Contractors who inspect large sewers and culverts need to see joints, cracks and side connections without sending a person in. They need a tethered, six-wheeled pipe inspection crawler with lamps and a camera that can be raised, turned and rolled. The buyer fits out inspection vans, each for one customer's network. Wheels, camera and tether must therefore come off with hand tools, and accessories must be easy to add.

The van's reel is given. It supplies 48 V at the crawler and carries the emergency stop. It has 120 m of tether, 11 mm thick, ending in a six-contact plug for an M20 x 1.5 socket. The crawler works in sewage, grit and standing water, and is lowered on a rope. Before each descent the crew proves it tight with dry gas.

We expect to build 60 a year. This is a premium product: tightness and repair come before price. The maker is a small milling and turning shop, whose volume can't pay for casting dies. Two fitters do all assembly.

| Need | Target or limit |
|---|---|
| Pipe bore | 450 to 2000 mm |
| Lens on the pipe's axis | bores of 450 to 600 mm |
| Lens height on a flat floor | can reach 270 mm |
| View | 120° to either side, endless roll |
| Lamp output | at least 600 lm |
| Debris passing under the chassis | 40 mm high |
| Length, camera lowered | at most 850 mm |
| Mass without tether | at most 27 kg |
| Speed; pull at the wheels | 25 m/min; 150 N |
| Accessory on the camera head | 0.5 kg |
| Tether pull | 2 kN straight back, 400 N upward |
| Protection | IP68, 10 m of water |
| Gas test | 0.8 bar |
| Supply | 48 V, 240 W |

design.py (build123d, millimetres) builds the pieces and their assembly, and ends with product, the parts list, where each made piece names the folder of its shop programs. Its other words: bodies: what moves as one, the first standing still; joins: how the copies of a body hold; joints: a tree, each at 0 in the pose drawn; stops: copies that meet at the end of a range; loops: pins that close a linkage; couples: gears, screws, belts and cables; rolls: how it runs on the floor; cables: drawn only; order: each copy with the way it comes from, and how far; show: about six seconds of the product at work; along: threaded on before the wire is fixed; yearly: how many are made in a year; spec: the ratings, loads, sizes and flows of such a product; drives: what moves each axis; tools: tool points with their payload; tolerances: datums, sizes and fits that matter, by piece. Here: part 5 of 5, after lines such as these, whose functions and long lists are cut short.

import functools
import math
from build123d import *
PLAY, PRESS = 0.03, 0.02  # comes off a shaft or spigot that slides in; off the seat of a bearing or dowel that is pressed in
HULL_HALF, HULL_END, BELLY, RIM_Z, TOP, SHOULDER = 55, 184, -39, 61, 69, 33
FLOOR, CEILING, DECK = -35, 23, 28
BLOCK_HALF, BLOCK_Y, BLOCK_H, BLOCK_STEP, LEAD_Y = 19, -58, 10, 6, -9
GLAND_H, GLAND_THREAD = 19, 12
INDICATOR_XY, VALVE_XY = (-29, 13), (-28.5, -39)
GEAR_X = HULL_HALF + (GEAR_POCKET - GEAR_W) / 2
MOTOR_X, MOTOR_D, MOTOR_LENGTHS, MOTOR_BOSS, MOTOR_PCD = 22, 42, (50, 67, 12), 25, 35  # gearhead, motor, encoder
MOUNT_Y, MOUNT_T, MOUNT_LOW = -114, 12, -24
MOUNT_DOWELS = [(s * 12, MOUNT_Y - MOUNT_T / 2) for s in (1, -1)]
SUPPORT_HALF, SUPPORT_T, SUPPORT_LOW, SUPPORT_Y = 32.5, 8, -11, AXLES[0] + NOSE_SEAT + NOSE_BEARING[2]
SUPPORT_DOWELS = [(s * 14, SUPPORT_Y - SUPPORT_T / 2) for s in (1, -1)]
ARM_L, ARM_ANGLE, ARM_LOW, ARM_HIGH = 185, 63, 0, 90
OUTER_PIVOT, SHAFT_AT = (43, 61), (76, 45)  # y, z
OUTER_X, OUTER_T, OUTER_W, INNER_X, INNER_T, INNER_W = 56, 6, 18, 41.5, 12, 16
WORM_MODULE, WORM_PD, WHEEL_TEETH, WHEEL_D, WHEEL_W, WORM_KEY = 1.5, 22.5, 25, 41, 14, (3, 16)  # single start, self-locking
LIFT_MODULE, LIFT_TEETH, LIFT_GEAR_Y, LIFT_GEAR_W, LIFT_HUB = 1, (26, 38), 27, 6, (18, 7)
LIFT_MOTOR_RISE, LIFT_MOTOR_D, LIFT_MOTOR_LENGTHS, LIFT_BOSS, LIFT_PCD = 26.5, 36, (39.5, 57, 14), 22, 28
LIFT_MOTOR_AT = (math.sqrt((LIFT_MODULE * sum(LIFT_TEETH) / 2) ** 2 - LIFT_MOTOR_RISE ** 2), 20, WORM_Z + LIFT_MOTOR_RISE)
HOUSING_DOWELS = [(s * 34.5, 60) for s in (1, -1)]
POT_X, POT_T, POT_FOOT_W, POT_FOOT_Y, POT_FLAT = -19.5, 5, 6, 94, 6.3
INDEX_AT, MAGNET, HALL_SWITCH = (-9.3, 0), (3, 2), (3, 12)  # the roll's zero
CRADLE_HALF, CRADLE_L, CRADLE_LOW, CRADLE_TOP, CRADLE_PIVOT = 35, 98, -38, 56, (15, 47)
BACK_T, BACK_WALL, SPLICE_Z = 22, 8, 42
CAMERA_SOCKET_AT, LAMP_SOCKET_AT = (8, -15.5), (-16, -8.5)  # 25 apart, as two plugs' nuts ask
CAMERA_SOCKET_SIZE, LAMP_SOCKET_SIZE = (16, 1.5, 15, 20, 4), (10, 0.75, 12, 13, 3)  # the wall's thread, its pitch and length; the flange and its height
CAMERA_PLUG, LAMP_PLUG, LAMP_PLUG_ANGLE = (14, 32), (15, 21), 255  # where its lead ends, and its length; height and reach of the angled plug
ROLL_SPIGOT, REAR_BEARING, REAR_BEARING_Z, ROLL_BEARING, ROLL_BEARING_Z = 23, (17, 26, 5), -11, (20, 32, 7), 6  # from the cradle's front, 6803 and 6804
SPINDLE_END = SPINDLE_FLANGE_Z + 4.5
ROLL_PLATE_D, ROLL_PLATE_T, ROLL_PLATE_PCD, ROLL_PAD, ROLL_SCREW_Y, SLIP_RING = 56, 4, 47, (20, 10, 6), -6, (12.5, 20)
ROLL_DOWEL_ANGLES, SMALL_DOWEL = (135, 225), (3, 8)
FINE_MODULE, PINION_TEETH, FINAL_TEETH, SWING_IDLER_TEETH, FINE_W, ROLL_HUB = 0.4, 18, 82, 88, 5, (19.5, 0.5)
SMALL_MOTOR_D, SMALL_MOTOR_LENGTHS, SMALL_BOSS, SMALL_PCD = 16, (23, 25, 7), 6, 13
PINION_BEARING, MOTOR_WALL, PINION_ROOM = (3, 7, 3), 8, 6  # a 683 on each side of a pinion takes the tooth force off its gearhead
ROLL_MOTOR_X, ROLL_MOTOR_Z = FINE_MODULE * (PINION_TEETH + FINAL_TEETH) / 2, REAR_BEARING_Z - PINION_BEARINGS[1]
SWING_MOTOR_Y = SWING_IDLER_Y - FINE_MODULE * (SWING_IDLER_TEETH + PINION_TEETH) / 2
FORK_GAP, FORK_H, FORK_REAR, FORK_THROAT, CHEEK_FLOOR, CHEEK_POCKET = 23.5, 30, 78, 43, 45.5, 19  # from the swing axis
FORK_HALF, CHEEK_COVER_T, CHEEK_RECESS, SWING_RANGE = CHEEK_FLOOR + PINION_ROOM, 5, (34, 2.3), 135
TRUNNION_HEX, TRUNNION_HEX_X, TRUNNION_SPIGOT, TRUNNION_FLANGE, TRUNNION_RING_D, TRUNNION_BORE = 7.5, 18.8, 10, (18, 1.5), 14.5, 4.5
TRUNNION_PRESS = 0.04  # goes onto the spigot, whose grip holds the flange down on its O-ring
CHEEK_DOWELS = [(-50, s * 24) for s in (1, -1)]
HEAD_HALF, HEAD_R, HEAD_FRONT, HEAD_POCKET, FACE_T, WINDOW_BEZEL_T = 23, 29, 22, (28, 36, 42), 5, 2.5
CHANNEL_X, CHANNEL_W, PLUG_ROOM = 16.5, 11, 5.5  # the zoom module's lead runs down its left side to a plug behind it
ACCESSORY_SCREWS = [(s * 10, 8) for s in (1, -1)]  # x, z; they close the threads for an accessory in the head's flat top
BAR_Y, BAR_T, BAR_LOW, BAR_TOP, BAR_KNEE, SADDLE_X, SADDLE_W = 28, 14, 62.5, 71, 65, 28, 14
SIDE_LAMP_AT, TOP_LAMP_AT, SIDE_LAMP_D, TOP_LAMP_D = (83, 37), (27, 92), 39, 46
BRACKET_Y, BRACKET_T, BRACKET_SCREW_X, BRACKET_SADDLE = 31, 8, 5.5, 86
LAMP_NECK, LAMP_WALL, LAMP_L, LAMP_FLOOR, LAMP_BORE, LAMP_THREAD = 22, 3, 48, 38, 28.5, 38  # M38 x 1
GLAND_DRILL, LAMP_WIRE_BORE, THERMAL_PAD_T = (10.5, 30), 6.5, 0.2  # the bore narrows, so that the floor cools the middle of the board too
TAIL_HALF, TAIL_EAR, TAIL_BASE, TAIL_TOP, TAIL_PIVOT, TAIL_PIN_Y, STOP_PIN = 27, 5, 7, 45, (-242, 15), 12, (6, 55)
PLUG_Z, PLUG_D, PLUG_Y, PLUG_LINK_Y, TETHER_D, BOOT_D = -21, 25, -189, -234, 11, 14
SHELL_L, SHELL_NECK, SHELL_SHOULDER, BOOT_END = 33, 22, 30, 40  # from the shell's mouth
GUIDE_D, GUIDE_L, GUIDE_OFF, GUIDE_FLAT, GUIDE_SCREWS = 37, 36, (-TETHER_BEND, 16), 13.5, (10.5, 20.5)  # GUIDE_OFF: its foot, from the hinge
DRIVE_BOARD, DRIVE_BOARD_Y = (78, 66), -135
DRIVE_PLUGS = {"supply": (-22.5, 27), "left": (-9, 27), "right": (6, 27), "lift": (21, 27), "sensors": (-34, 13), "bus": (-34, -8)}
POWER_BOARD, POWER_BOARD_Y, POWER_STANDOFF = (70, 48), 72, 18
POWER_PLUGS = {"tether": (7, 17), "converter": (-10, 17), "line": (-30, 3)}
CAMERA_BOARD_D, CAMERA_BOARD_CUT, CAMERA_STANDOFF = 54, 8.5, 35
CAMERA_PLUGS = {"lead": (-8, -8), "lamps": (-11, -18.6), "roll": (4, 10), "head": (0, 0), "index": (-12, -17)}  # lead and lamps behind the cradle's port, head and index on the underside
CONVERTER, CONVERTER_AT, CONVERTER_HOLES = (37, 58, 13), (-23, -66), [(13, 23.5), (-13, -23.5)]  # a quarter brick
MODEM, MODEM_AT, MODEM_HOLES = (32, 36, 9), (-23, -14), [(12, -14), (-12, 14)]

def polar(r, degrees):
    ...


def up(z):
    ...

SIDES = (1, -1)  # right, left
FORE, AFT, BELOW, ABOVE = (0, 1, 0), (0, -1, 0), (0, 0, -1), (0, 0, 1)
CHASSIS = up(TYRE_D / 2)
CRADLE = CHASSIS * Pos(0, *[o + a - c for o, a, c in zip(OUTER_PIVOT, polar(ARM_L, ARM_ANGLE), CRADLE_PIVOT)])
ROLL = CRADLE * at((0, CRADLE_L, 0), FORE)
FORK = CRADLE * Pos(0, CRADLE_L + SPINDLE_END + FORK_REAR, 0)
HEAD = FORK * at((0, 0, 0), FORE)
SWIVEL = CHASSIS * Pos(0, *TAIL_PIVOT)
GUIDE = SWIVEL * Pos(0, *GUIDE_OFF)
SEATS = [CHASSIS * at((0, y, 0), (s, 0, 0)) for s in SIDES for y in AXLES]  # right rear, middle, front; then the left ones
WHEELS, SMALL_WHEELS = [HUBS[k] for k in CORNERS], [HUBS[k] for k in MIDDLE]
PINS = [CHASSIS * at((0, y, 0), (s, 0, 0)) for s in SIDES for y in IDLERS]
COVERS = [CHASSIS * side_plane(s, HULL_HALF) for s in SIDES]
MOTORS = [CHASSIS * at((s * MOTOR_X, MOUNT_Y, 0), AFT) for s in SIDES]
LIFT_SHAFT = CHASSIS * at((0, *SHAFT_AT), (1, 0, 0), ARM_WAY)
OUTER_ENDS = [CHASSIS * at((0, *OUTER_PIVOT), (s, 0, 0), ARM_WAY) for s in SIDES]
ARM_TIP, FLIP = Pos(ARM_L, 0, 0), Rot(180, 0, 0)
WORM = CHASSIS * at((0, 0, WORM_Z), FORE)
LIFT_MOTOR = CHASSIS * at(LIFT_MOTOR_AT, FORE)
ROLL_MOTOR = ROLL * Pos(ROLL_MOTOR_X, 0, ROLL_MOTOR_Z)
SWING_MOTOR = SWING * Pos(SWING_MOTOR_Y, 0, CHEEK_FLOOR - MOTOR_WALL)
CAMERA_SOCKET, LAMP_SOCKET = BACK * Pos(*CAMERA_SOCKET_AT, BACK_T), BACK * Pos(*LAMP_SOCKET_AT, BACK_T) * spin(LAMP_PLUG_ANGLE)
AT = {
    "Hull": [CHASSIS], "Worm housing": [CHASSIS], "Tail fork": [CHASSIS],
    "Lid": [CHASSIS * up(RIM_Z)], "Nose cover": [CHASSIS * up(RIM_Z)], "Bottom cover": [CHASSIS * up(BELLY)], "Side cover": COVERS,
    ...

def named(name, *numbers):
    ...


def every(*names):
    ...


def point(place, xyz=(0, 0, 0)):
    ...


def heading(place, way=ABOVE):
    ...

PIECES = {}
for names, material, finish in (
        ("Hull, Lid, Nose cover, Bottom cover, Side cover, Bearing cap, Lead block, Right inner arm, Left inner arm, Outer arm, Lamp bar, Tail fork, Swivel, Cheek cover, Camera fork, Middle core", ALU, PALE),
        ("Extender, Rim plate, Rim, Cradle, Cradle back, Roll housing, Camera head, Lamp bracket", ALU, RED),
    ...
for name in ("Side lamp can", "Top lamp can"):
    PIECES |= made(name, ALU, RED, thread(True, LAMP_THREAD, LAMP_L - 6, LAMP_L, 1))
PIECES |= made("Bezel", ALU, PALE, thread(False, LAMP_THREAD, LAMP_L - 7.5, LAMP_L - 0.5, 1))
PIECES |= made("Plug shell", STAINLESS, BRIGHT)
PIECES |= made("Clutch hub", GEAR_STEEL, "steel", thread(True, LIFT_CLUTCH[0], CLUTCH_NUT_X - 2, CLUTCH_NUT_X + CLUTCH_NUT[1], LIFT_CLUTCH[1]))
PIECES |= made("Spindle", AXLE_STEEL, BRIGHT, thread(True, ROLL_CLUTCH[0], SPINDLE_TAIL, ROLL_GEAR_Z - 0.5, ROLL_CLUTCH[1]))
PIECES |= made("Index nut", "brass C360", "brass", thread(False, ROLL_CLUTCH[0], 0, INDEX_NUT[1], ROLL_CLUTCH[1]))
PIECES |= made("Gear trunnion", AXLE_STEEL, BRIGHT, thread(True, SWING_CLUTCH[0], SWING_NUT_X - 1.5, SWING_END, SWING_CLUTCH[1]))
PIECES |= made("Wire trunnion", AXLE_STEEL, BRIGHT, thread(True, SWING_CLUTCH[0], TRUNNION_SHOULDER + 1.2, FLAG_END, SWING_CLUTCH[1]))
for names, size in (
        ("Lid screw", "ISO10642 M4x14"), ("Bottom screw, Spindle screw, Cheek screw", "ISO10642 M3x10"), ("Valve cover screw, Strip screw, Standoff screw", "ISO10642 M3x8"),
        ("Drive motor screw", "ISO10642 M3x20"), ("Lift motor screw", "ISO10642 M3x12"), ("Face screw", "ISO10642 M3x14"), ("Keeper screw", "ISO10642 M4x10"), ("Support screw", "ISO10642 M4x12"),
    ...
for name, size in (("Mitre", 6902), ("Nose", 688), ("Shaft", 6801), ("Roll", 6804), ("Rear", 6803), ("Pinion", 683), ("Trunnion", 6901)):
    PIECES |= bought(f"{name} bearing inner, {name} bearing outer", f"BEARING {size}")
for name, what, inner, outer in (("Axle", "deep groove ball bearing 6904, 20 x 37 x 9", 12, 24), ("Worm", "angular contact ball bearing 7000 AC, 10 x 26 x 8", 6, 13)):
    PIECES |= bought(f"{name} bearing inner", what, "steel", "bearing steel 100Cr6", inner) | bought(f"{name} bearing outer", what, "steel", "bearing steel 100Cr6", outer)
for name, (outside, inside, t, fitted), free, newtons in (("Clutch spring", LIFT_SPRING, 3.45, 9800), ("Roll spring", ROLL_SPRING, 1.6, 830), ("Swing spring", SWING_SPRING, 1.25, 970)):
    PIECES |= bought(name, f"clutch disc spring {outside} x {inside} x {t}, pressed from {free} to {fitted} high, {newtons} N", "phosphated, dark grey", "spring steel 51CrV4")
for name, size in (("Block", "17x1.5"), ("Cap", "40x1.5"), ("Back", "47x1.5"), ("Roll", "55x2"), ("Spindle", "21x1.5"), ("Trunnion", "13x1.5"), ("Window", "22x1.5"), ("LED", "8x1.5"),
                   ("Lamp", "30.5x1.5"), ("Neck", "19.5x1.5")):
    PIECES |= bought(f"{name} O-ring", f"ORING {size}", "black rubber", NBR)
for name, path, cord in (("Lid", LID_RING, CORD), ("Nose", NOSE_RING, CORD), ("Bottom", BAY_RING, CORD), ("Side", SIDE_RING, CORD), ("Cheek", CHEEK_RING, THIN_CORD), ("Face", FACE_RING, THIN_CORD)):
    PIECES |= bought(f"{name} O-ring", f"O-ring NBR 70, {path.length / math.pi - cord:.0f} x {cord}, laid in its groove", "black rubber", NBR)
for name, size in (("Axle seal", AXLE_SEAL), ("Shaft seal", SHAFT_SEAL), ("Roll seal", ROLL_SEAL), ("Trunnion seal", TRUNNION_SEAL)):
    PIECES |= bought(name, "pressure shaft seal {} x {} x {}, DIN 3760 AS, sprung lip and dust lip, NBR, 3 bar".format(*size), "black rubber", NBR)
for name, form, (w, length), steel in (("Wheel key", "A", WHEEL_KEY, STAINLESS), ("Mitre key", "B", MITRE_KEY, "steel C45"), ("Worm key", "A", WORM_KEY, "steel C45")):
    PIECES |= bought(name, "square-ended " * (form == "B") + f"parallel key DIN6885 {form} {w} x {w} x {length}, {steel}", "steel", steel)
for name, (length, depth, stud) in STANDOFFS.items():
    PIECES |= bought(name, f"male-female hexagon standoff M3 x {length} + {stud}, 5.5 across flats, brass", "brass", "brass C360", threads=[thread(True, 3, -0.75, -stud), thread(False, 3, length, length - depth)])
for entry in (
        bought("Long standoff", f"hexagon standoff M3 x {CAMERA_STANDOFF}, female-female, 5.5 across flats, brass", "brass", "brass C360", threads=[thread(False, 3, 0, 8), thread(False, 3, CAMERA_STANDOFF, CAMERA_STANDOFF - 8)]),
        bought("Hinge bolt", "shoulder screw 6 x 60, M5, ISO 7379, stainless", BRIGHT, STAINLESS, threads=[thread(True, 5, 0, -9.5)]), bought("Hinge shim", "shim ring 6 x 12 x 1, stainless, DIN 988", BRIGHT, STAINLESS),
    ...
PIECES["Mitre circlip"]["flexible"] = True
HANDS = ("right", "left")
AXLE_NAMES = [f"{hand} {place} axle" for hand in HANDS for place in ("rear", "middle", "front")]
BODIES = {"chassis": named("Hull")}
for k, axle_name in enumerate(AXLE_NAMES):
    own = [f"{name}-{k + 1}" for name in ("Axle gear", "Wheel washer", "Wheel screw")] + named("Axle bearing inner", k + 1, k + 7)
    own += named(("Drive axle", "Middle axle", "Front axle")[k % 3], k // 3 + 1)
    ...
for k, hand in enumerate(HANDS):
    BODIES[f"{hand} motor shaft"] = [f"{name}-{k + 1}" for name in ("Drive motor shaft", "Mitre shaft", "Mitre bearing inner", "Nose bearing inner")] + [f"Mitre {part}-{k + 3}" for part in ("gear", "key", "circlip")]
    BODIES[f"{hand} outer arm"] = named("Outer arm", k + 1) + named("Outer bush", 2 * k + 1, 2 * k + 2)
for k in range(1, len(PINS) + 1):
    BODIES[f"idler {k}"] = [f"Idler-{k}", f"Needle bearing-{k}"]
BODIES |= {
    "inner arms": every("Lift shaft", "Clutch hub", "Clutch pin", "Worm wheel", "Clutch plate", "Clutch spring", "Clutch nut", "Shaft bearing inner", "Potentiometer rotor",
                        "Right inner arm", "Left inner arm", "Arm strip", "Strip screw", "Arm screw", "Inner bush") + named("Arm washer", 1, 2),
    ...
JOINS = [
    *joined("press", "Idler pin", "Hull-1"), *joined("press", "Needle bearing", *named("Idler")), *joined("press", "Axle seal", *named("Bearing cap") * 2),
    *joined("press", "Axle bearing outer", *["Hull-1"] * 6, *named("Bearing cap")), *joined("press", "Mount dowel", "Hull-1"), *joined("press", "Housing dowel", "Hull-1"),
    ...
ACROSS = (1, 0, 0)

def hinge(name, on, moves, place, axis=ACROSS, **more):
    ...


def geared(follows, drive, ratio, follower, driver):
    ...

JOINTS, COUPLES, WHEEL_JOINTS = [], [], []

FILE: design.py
for k, (s, hand) in enumerate(zip(SIDES, HANDS)):
    axles = [f"{hand} drive", f"{hand} middle wheel", f"{hand} front wheel"]
    JOINTS += [hinge(name, "chassis", AXLE_NAMES[3 * k + n], SEATS[3 * k + n] * up(GEAR_X)) for n, name in enumerate(axles)]
    JOINTS += [hinge(f"idler {n + 1}", "chassis", f"idler {n + 1}", PINS[n] * up(GEAR_X)) for n in range(6 * k, 6 * k + 6)]
    JOINTS += [hinge(f"{hand} motor", "chassis", f"{hand} motor shaft", MOTORS[k], FORE)]
    axle_gears, idlers = [(name, f"Axle gear-{3 * k + n + 1}") for n, name in enumerate(axles)], [(f"idler {n}", f"Idler-{n}") for n in range(6 * k + 1, 6 * k + 7)]
    train = [axle_gears[0], *idlers[:3], axle_gears[1], *idlers[3:], axle_gears[2]]
    COUPLES += [geared(b[0], a[0], -1, b[1], a[1]) for a, b in zip(train, train[1:])]
    COUPLES += [geared(f"{hand} motor", axles[0], -s, f"Mitre gear-{k + 3}", f"Mitre gear-{k + 1}")]
    WHEEL_JOINTS += [[axles[0], f"Tyre-{2 * k + 1}"], [axles[2], f"Tyre-{2 * k + 2}"]]
JOINTS += [
    hinge("lift", "chassis", "inner arms", LIFT_SHAFT, range=[ARM_LOW - ARM_ANGLE, ARM_HIGH - ARM_ANGLE]),
    hinge("level", "inner arms", "cradle", LIFT_SHAFT * ARM_TIP),
    *[hinge(f"{hand} outer arm", "chassis", f"{hand} outer arm", end * up(OUTER_X)) for hand, end in zip(HANDS, OUTER_ENDS)],
    hinge("worm", "chassis", "worm", WORM * up(SHAFT_AT[0]), FORE), hinge("lift motor", "chassis", "lift pinion", LIFT_MOTOR, FORE),
    hinge("camera roll", "cradle", "fork", ROLL, FORE), hinge("roll motor", "cradle", "roll pinion", ROLL_MOTOR, FORE),
    hinge("camera swing", "fork", "head", FORK, range=[-SWING_RANGE, SWING_RANGE]),
    hinge("swing idler", "fork", "swing idler", AT["Swing idler"][0]), hinge("swing motor", "fork", "swing pinion", SWING_MOTOR),
    hinge("tail", "chassis", "swivel", SWIVEL, range=[0, 90], holds_by=["Wave washer-1", "Swivel-1"])]
COUPLES += [
    geared("worm", "lift", -WHEEL_TEETH, "Worm-1", "Worm wheel-1"), geared("lift motor", "worm", -LIFT_TEETH[1] / LIFT_TEETH[0], "Lift pinion-1", "Lift gear-1"),
    geared("roll motor", "camera roll", -FINAL_TEETH / PINION_TEETH, "Fine pinion-1", "Roll gear-1"),
    geared("swing idler", "camera swing", -FINAL_TEETH / SWING_IDLER_TEETH, "Swing idler-1", "Swing gear-1"),
    geared("swing motor", "swing idler", -SWING_IDLER_TEETH / PINION_TEETH, "Fine pinion-2", "Swing idler-1")]
DRIVES = [{"joint": f"{hand} drive", "by": [f"Drive motor-{k + 1}", f"Drive motor shaft-{k + 1}"], "rated": 9.5, "peak": 9.7, "speed": 300} for k, hand in enumerate(HANDS)] + [  # the current limit keeps the gearheads within their rating
    {"joint": "lift", "by": ["Lift motor-1", "Lift motor shaft-1"], "rated": 18, "peak": 25, "speed": 9},  # the driver's current limit sets the peak, just under the clutch's slip
    {"joint": "camera roll", "by": ["Roll motor-1", "Roll motor shaft-1"], "rated": 0.75, "peak": 1.2, "speed": 35},
    {"joint": "camera swing", "by": ["Swing motor-1", "Swing motor shaft-1"], "rated": 0.7, "peak": 1.1, "speed": 35}]


# ---- Order of assembly
def put(name, *numbers, way=ABOVE, unit=None, travel=100):
    """Brings copies in along one of their own axes; those that come the same way share a step. unit: the other part of a bought unit."""
    steps = {}
    for k in numbers or range(1, len(AT[name]) + 1):
        steps.setdefault(tuple(heading(AT[name][k - 1], way)), []).extend([f"{name}-{k}"] + ([f"{unit}-{k}"] if unit else []))
    return [{"put": copies_in, "from": list(towards), "travel": travel} for towards, copies_in in steps.items()]


def puts(*names, way=ABOVE):
    return [step for name in names for step in put(name, way=way)]


def bearings(name, *numbers, way=ABOVE):
    return put(f"{name} bearing outer", *numbers, way=way, unit=f"{name} bearing inner")


def bring(*copies_in, way=None, travel=150, path=None):
    return [{"put": list(copies_in), **({"path": path} if path else {"from": way, "travel": travel})}]


def group(name, steps, **move):
    """Built aside, then brought in as one."""
    return [{"group": name, "steps": steps}] + bring(f"@{name}", **move)


def first(copy):
    return [{"put": [copy]}]


ORDER = first("Hull-1") + put("Housing dowel", way=BELOW) + group("lift drive", [
    *first("Worm housing-1"), *put("Lift motor", way=BELOW, unit="Lift motor shaft"), *bring(*named("Lift motor screw"), path=[[0, 13, 0], [0, 0, 60]]),
    *bearings("Worm", 1), *put("Lift gear", way=FORE), *group("worm", first("Worm shaft-1") + puts("Worm key", "Worm"), way=FORE),
    *bearings("Worm", 2), *put("Hub screw", 2), *put("Lift pinion"), *put("Hub screw", 1), *puts("Keeper", "Keeper screw")], way=BELOW) + put("Housing screw")
ORDER += put("Potentiometer", way=FORE, unit="Potentiometer rotor") + put("Potentiometer screw")
ORDER += group("lift clutch", first("Clutch hub-1") + puts("Worm wheel", "Clutch plate", "Clutch spring", "Clutch nut"), way=ABOVE)
ORDER += bring("Lift shaft-1", way=ACROSS) + put("Clutch pin") + bearings("Shaft") + put("Shaft seal", 1, 2, way=BELOW) + put("Shaft seal", 3, 4)
ORDER += bearings("Axle", *range(1, 7)) + put("Idler pin")
for k, s in enumerate(SIDES, 1):
    for n, name in enumerate(("Drive axle", "Middle axle", "Front axle"), 1):
        ORDER += group(f"{name.lower()} {k}", first(f"{name}-{k}") + put("Axle gear", 3 * k - 3 + n, way=BELOW) + (put("Mitre key", k) if n == 1 else []), way=(s, 0, 0))
    ORDER += [step for part in ("gear", "circlip") for step in bring(f"Mitre {part}-{k}", path=[[-s * 20, 0, 0], [0, 0, -80]])]
ORDER += group("drive motors", [
    *first("Motor mount-1"), *bearings("Mitre", way=BELOW), *put("Drive motor", way=BELOW, unit="Drive motor shaft"), *put("Drive motor screw"),
    *[step for k in (1, 2) for step in group(f"mitre shaft {k}", first(f"Mitre shaft-{k}") + put("Mitre key", k + 2) + put("Mitre gear", k + 2, way=BELOW) + put("Mitre circlip", k + 2, way=BELOW), way=AFT)]],
    path=[[0, 4.6, 0], [0, 0, -80]]) + put("Mount dowel", 1, 2) + put("Mount screw")
ORDER += group("mitre support", first("Mitre support-1") + bearings("Nose"), path=[[0, -6, 0], [0, 0, -80]]) + put("Mount dowel", 3, 4) + put("Support screw")
for k in range(1, len(PINS) + 1):
    ORDER += group(f"idler {k}", first(f"Idler-{k}") + put("Needle bearing", k), way=heading(PINS[k - 1]))
for k, cover in enumerate(COVERS, 1):
    ORDER += group(f"side cover {k}", first(f"Side cover-{k}") + put("Side O-ring", k, way=BELOW), way=heading(cover))
ORDER += puts("Side screw", "Side stud", "Stud nut", "Cap O-ring")
for k, seat in enumerate(SEATS, 1):
    ORDER += group(f"bearing cap {k}", first(f"Bearing cap-{k}") + put("Axle seal", k + 6, way=BELOW) + put("Axle seal", k) + bearings("Axle", k + 6, way=BELOW), way=heading(seat))
ORDER += puts("Cap screw", "Power standoff", "Power board", "Short standoff", "Drive board") + put("Board screw", *range(1, 9)) + puts("Converter", "Modem", "Module screw", "Tether socket")
ORDER += group("bottom cover", first("Bottom cover-1") + put("Bottom O-ring"), way=BELOW) + puts("Bottom screw", "Lid O-ring", "Nose O-ring", "Nose cover")
ORDER += group("lid", [*first("Lid-1"), *puts("Block O-ring", "Lead block", "Block screw"), *put("Lead gland"), *put("Indicator", unit="Indicator lens"),
                       *put("Gas valve", 1), *puts("Valve cover", "Valve cover screw")], way=ABOVE) + put("Lid screw")
ORDER += bring("Tail fork-1", way=AFT) + puts("Tail screw", "Blanking screw", "Stop pin") + group("plug", first("Plug shell-1") + put("Tether plug", way=BELOW), way=AFT) + put("Link ring")
ORDER += group("swivel", [*first("Swivel-1"), *put("Guide", way=AFT), *put("Guide screw"), *put("Guide jaw", way=(-1, 0, 0)), *put("Jaw screw")], way=AFT)
ORDER += bring(*named("Wave washer"), way=AFT, travel=12) + put("Tail link") + puts("Hinge shim", "Hinge bolt", "Hinge nut", "Link screw", "Ring screw")
ORDER += put("Base pivot")
for k, (s, arm) in enumerate(zip(SIDES, ("Right inner arm-1", "Left inner arm-1")), 1):
    ORDER += group(f"inner arm {k}", first(arm) + put("Inner bush", k) + put("Inner pivot", k, way=BELOW) + put("Arm strip", k) + put("Strip screw", 2 * k - 1, 2 * k), way=(s, 0, 0))
    ORDER += put("Arm washer", k) + put("Arm screw", k) + group(f"outer arm {k}", first(f"Outer arm-{k}") + put("Outer bush", 2 * k - 1, 2 * k) + put("Outer pivot", k, way=BELOW), way=(s, 0, 0))
CHEEK_SCREW_STEPS = [put("Cheek screw", *range(6 * k - 5, 6 * k + 1)) for k in (1, 2)]
CAMERA_STEPS = [
    *first("Camera fork-1"), *put("Swing motor", way=BELOW, unit="Swing motor shaft"), *put("Swing motor screw"), *bearings("Pinion", 3), *put("Swing pin"), *put("Small dowel", 3, 4),
    *group("head", first("Camera head-1") + puts("Accessory screw", "Trunnion O-ring"), way=FORE), *puts("Gear trunnion", "Wire trunnion"),  # each is pressed home against a block in the head's pocket
    *put("Trunnion seal", 1, 2, way=BELOW), *put("Trunnion seal", 3, 4), *bearings("Trunnion"),
    *puts("Swing gear", "Swing washer", "Swing spring", "Stop flag", "Swing nut"), *put("Fine pinion", 2), *put("Swing idler"), *put("Cheek O-ring", 1),
    *group("right cheek cover", first("Cheek cover-1") + bearings("Pinion", 4, way=BELOW), way=ACROSS), *CHEEK_SCREW_STEPS[0],
    *puts("Spindle O-ring", "Spindle", way=BELOW), *put("Spindle screw"),
    *group("roll housing", [*first("Roll housing-1"), *bearings("Rear", way=BELOW), *bearings("Pinion", 2, way=BELOW), *put("Small dowel", 1, 2), *bearings("Roll"),
                            *put("Roll seal", 1, way=BELOW), *put("Roll seal", 2), *put("Roll O-ring", way=BELOW)], way=AFT),
    *put("Roll gear", way=BELOW), *puts("Roll washer", "Roll spring", "Index nut", "Index magnet"),
    *group("roll plate", [*first("Roll plate-1"), *put("Roll motor", way=BELOW, unit="Roll motor shaft"), *put("Roll motor screw"), *bearings("Pinion", 1), *put("Fine pinion", 1),
                          *puts("Index switch", "Long standoff", "Standoff screw")], way=AFT),
    *put("Roll plate screw"), *put("Slip ring", unit="Slip ring rotor"),
    *puts("Zoom module", "Face O-ring"),  # it is plugged on before the head; the slack of its lead is drawn back into the open left cheek
    *group("camera face", first("Camera face-1") + puts("Window", "LED window", "Window O-ring", "LED O-ring"), way=FORE), *puts("Window bezel", "Face screw"),
    *put("Cheek O-ring", 2), *put("Cheek cover", 2), *CHEEK_SCREW_STEPS[1], *put("Camera board"), *put("Board screw", 9, 10)]
LAMP_STEPS = []
for k, can in enumerate(every("Side lamp can", "Top lamp can"), 1):
    LAMP_STEPS += group(f"lamp {k}", [*first(can), *put("Neck O-ring", k, way=BELOW), *put("Thermal pad", k), *put("LED board", k), *put("LED screw", 2 * k - 1, 2 * k),
                                      *[step for name in ("Collimator", "Lamp O-ring", "Lamp glass", "Cushion", "Bezel") for step in put(name, k)]], way=FORE) + put("Lamp gland", k)
ORDER += put("Arm washer", 3, 4) + put("Base pivot screw") + group("cradle", [
    *first("Cradle-1"), *put("Gas valve", 2), *group("camera", CAMERA_STEPS, way=FORE), *puts("Roll housing screw", "Back O-ring"),
    *group("cradle back", first("Cradle back-1") + puts("Lamp socket", "Camera socket"), way=AFT),  # its two leads are plugged onto the board through the port first
    *puts("Back screw", "Splice", "Splice screw")], way=ABOVE)
ORDER += put("Arm washer", 5, 6, 7, 8) + puts("Inner pivot screw", "Outer pivot screw", "Camera plug", "Lamp plug", "Saddle")
ORDER += put("Lamp bar", way=FORE) + puts("Bar screw", "Tie screw") + put("Lamp bracket", way=FORE) + put("Bracket screw") + LAMP_STEPS + put("Wheel key")
for k, wheel in enumerate(SMALL_WHEELS, 1):
    ORDER += group(f"middle wheel {k}", first(f"Middle core-{k}") + put("Middle tyre", k), way=heading(wheel))
ORDER += puts("Collar", "Extender", "Wheel washer", "Wheel screw", "Extender screw", "Rim plate", "Tyre", "Rim", "Rim screw")


# ---- Cables
def run(body, place, d, *corners):
    """Points and directions along straight runs that are joined by bends of a little over three diameters' radius."""
    corners = [Vector(c) for c in corners]
    ways = [(b - a).normalized() for a, b in zip(corners, corners[1:])]
    stations = [(corners[0], ways[0])]
    for corner, a, b in zip(corners[1:], ways, ways[1:]):
        leg = BEND * d * math.tan(math.radians(a.get_angle(b)) / 2)
        stations += [(corner - a * leg, a), (corner + b * leg, b)]
    return [[body, point(place, p), heading(place, way)] for p, way in stations + [(corners[-1], ways[-1])]]


def lead(body, place, d, *corners, finish="black rubber", ends_on=None, carried=1):
    """carried: how many of its last points move with the body that it ends on."""
    through = run(body, place, d, *corners)
    for station in through[-carried:]:
        station[0] = ends_on or body
    return {"d": d, "finish": finish, "through": through}


def in_hull(d, *corners):
    return lead("chassis", CHASSIS, d, *corners)


def drive_plug(name, z, top=46, contact=0):
    """The corner over a plug of the drive board, and the plug. contact: its distance from the middle of the row."""
    x, y = DRIVE_PLUGS[name]
    return (x, DRIVE_BOARD_Y + y + contact, z), (x, DRIVE_BOARD_Y + y + contact, top)


def power_plug(name, z, top=-17):
    x, y = POWER_PLUGS[name]
    return (x, POWER_BOARD_Y - y, top), (x, POWER_BOARD_Y - y, z)


def socket_tail(place, size, y):
    """The inner end of a socket in the cradle's back, and the corner before it."""
    return (place[0], size[2] - BACK_T, place[1]), (place[0], y, place[1])


def camera_plug(name, y, top):
    x, z = CAMERA_PLUGS[name]
    return (x, y, z), (x, top, z)


BEND = 3.2
MOTOR_TAIL, LIFT_MOTOR_TAIL = MOUNT_Y + sum(MOTOR_LENGTHS), LIFT_MOTOR_AT[1] - sum(LIFT_MOTOR_LENGTHS)
MOTOR_BEND = MOTOR_TAIL + 13.2
CONVERTER_TOP, MODEM_TOP = DECK + CONVERTER[2], DECK + MODEM[2]
TETHER = [["chassis", point(CHASSIS, (0, y, PLUG_Z)), list(AFT)] for y in (PLUG_Y - SHELL_SHOULDER, TAIL_PIVOT[0])]
TETHER += [["swivel", point(GUIDE, (0, 0, z)), list(ABOVE)] for z in (-GUIDE_OFF[1], GUIDE_L, 380)]
CAMERA_LEAD_Z = (CHASSIS.inverse() * CAMERA_SOCKET).position.Z
CAMERA_LEAD = run("chassis", CHASSIS, 6, (0, LEAD_Y, TOP + BLOCK_STEP - GLAND_THREAD), (0, LEAD_Y, 104), (-35, -70, 155), (-29, -62, 205), (-12, 0, 187), (CAMERA_SOCKET_AT[0], 42, CAMERA_LEAD_Z), (CAMERA_SOCKET_AT[0], 58, CAMERA_LEAD_Z))[:-1]  # long enough for the lowest lift
CAMERA_LEAD += [["cradle", point(CAMERA_SOCKET, (0, 0, z)), list(FORE)] for z in CAMERA_PLUG[::-1]]
ROTOR_END, CHEEK_LEAD_X, LOOP_X = -FORK_REAR - SPINDLE_END - ROLL_SPIGOT + 7, 1.7 - FORK_HALF, 1 - FORK_HALF - CHEEK_RECESS[1]
ROLL_TAIL, BOARD_Y = CRADLE_L + ROLL_MOTOR_Z - sum(SMALL_MOTOR_LENGTHS), CRADLE_L - ROLL_SPIGOT - ROLL_PLATE_T - CAMERA_STANDOFF
PLUG_TOP, PLUG_UNDER, ZOOM_PLUG_Y = BOARD_Y - 7, BOARD_Y + 4, HEAD_FRONT - HEAD_POCKET[2] - 3
LAMP_LEAD_END = [(LAMP_SOCKET_AT[0] + x, -BACK_T - LAMP_PLUG[0], LAMP_SOCKET_AT[1] + z) for run_out in (9.5, 0) for x, z in [polar(LAMP_PLUG[1] + run_out, LAMP_PLUG_ANGLE)]]  # it curls up into the angled plug

# Supply rails
#   48 V, 16 A: from the reel, whose stop button cuts it, by the tether and the socket lead to the power board (8 A fuse, clamp, line filter), then to the converter,
#       which draws 4.9 A with all drives at their peak; the reel raises its output, to 60 V at most, by what the tether drops
#   24 V, 16 A: from the converter to the drive board, 9.2 A at the peak; a clamp takes what the motors feed back, and the controller then shorts their windings
#   24 V, 2 A: through a fuse on the drive board, to the indicator, by the bus lead to the modem, and by the camera lead to the camera board
#   12 V, 2 A: from the camera board's step-down converter, for the camera motors and the zoom module
#   5 V for the hull's pressure sensor; 3.3 V for both controllers and all encoders
# Drivers and inputs
#   drive motors, 3.1 A rated and limited to 3.2 A: one H-bridge of 40 milliohms each on the drive board; each six-core lead also carries the encoder; shorted windings brake them
#   lift motor, limited to 0.78 A: third H-bridge on the drive board, with its encoder; the worm holds the lift without power
#   lift potentiometer with its end contacts, and the pressure indicator: sensor plug of the drive board, which carries the pressure and tilt sensors
#   roll and swing motors, limited to 0.32 A: two H-bridges on the camera board; the swing motor, its encoder and the zoom module are reached through the slip ring
#   index switch of the roll: its own plug on the camera board, which also carries the camera's pressure sensor
#   lamps, 4 x 2.3 W, each with a current sink of its own, about 800 lm in beams of 40 degrees: 0.75 A resettable fuse and dimmed switch on the camera board, by the lamp socket and the splice
CABLES = [
    {"d": TETHER_D, "finish": "#8c2438 rubber", "through": TETHER},
    {"d": 6, "finish": "#3fae6a rubber", "through": CAMERA_LEAD},
    in_hull(4.5, (0, -HULL_END + 14, PLUG_Z), (0, -155, PLUG_Z), (0, -125, -24), (0, 0, -29), *power_plug("tether", -32.5)[::-1]),
    in_hull(3.5, *power_plug("converter", -29), (-29, 33, -29), (-29, 33, 45), (-18, -48, 53.5), (-18, -48, CONVERTER_TOP)),
    in_hull(2.5, *power_plug("line", -25, -15), (-39, 34, -25), (-39, 34, 46), (-32, -12, 46), (-32, -12, MODEM_TOP)),
    in_hull(4, (-28, -81, CONVERTER_TOP), (-28, -81, 59), *drive_plug("supply", 59)),
    in_hull(4, (MOTOR_X, MOTOR_TAIL, -10), (MOTOR_X, MOTOR_BEND, -10), (-26.5, MOTOR_BEND, -10), (-26.5, MOTOR_BEND, 48), *drive_plug("right", 61)),
    in_hull(4, (-33.5, MOTOR_TAIL, 5), (-33.5, MOTOR_BEND, 5), (-33.5, MOTOR_BEND, 48), *drive_plug("left", 61)),
    in_hull(3, (DRIVE_PLUGS["lift"][0], LIFT_MOTOR_TAIL, 56), *drive_plug("lift", 56)),
    in_hull(2, (POT_X + POT_T / 2, SHAFT_AT[0] - 8, 29), (POT_X + POT_T / 2, 40, 29), (-16, 14, 43), (-36, -40, 45), *drive_plug("sensors", 52, 42, -2)),
    *[in_hull(1.3, (x, INDICATOR_XY[1], TOP - 14), (x, INDICATOR_XY[1], 46), (x - 9, -20, 48), *drive_plug("sensors", z, 42, contact))
      for x, z, contact in ((INDICATOR_XY[0] - 2, 50, 4), (INDICATOR_XY[0] + 2, 48, 6))],
    in_hull(2.5, (-30, -26, MODEM_TOP), (-30, -26, 51), *drive_plug("bus", 56, 42)),
    in_hull(3.5, (0, LEAD_Y, TOP + BLOCK_STEP - GLAND_THREAD), (0, LEAD_Y, 57), (-14, LEAD_Y, 43), (-14, LEAD_Y, MODEM_TOP)),
    lead("cradle", CRADLE, 3, *socket_tail(CAMERA_SOCKET_AT, CAMERA_SOCKET_SIZE, 3), (13, 3, 9), (-12, 5, 12), *camera_plug("lead", PLUG_TOP - 18, PLUG_TOP)),  # the loops let the back hang aside while they are plugged
    lead("cradle", CRADLE, 1.8, *socket_tail(LAMP_SOCKET_AT, LAMP_SOCKET_SIZE, -3), (-15, -3, 7), (2, -3, 7), (0, 4, -10), (0, 7, -24), *camera_plug("lamps", PLUG_TOP - 17, PLUG_TOP)),
    lead("cradle", CRADLE, 2.2, (ROLL_MOTOR_X - 3, ROLL_TAIL, 0), (ROLL_MOTOR_X - 3, ROLL_TAIL - 7.5, 0), *camera_plug("roll", ROLL_TAIL - 7.5, PLUG_TOP)),
    lead("cradle", CRADLE, 3, (0, CRADLE_L - ROLL_SPIGOT - SLIP_RING[1], 0), camera_plug("head", 0, PLUG_UNDER)[1]),
    lead("cradle", CRADLE, 1.5, (INDEX_AT[0], CRADLE_L - ROLL_SPIGOT - HALL_SWITCH[1], INDEX_AT[1]), (INDEX_AT[0], PLUG_UNDER + 12, INDEX_AT[1]), *camera_plug("index", PLUG_UNDER + 6, PLUG_UNDER)),
    lead("fork", FORK, 1.5, (0, ROTOR_END, -1), (0, -65, -1), *[(CHEEK_LEAD_X, y, z) for y, z in ((-65, -1), (-30, -1), (-14, 10))], *[(LOOP_X, y, z) for y, z in ((10, 10), (10, 0), (0, 0))],
         (1.5 - CHANNEL_X, 0, 0), (1.5 - CHANNEL_X, ZOOM_PLUG_Y, 0), (-3, ZOOM_PLUG_Y, 0), ends_on="head", carried=5),
    lead("fork", FORK, 1.5, (0, ROTOR_END, 2), (0, -65, 2), (-34, -65, 2), (-34, SWING_MOTOR_Y, 2), (CHEEK_FLOOR - MOTOR_WALL - sum(SMALL_MOTOR_LENGTHS), SWING_MOTOR_Y, 2)),
    lead("cradle", CRADLE, 3, (-3, -12, 54), (-3, -25, 54), (-36, -24, 8), (-36, -24, -36), *LAMP_LEAD_END)]
for s in SIDES:
    (x, z), (top_x, top_z) = SIDE_LAMP_AT, TOP_LAMP_AT
    CABLES += [lead("cradle", CRADLE, 3, (s * x, BAR_Y + LAMP_WALL + LAMP_FLOOR + THERMAL_PAD_T, z), (s * x, -2, z), (s * 68, -2, 63), (s * 30, -6, 63), (s * 18, -6, 55), (s * 7, -6, 55)),
               lead("cradle", CRADLE, 3, (s * top_x, BRACKET_Y + LAMP_WALL + LAMP_FLOOR + THERMAL_PAD_T, top_z), (s * top_x, 1, top_z), (s * 3.5, -6, 76), (s * 3.5, -6, SPLICE_Z + 18))]


# ---- Fits that are held closer than usual
def fits(d, size, places, **more):
    return {"features": [{"at": [round(c, 3) for c in place], "d": d, "size": size, **more} for place in places]}


DOWEL_POSITION, MOUNT_POSITION = 0.015, 0.012  # so that both dowels of a pair go in
SPIGOT_MID = (TRUNNION_HEX_X + HEAD_HALF) / 2
ROLL_DOWELS = [polar(ROLL_PLATE_PCD / 2, a) for a in ROLL_DOWEL_ANGLES]
TOLERANCES = {"Camera head": fits(TRUNNION_SPIGOT, "H7", [(s * SPIGOT_MID, 0, 0) for s in SIDES])}
for name in ("Gear trunnion", "Wire trunnion"):
    TOLERANCES[name] = fits(TRUNNION_SPIGOT + TRUNNION_PRESS, "js6", [(0, 0, SPIGOT_MID)], ra=0.8)
for name, d, places in (
        ("Hull", 4 - PRESS, [(x, y, CEILING + 2) for x, y in HOUSING_DOWELS]), ("Worm housing", 4, [(x, y, CEILING - 2) for x, y in HOUSING_DOWELS]),
        ("Camera fork", SMALL_DOWEL[0] - PRESS, [(FORK_HALF - 2, y, z) for y, z in CHEEK_DOWELS]), ("Cheek cover", SMALL_DOWEL[0], [(y, z, 2) for y, z in CHEEK_DOWELS]),
        ("Roll housing", SMALL_DOWEL[0] - PRESS, [(x, y, 2 - ROLL_SPIGOT) for x, y in ROLL_DOWELS]), ("Roll plate", SMALL_DOWEL[0], [(x, y, 2) for x, y in ROLL_DOWELS])):
    TOLERANCES[name] = fits(d, "H7", places, position=DOWEL_POSITION)
for name, face, dowels in (("Motor mount", MOUNT_Y, MOUNT_DOWELS), ("Mitre support", SUPPORT_Y, SUPPORT_DOWELS)):
    TOLERANCES[name] = fits(4, "H7", [(x, CEILING - 2, face - y) for x, y in dowels], position=MOUNT_POSITION)


product = {
    "name": "Six-wheel sewer inspection crawler",
    "yearly": 60,
    "pieces": PIECES,
    "bodies": BODIES,
    "joins": JOINS,
    "tolerances": TOLERANCES,
    "joints": JOINTS,
    "loops": [{"between": [f"{hand} outer arm", "cradle"], "at": point(end * ARM_TIP * up(OUTER_X)), "axis": ACROSS} for hand, end in zip(HANDS, OUTER_ENDS)],
    "couples": COUPLES,
    "stops": [{"joint": "tail", "at": end, "between": ["Swivel-1", "Stop pin-1"]} for end in (0, 90)]
    + [{"joint": "camera swing", "at": s * SWING_RANGE, "between": ["Stop flag-1", "Swing pin-2"]} for s in SIDES],  # the lift ends at its potentiometer's contacts
    "rolls": {"along": FORE, "wheels": WHEEL_JOINTS},
    "drives": DRIVES,
    "tools": [{"on": "Camera head-1", "at": point(HEAD, (0, -HEAD_R, ACCESSORY_SCREWS[0][1])), "payload_kg": 0.5}],
    "cables": CABLES,
    "order": ORDER,
    "show": [{"move": {"tail": 80, "lift": -60}, "seconds": 1.2},
             {"move": {"roll": 400}, "seconds": 1.5},
             {"light": True, "move": {"lift": 20}, "seconds": 1.3},
             {"move": {"camera swing": 100, "camera roll": 180}, "seconds": 1.2},
             {"move": {"camera swing": -45, "camera roll": 360}, "seconds": 1.2}],
    "spec": {"grams": 22000, "volts": 48, "watts": 240, "ip": 68,
             "loads": [{"on": "Plug shell-1", "newtons": 2000, "way": AFT}, {"on": "Guide-1", "newtons": 400, "way": ABOVE}, {"on": "Swivel-1", "newtons": 400, "way": ABOVE},
                       {"in": "Hull-1", "bar": 0.8}, {"in": "Cradle-1", "bar": 0.8}]},
}
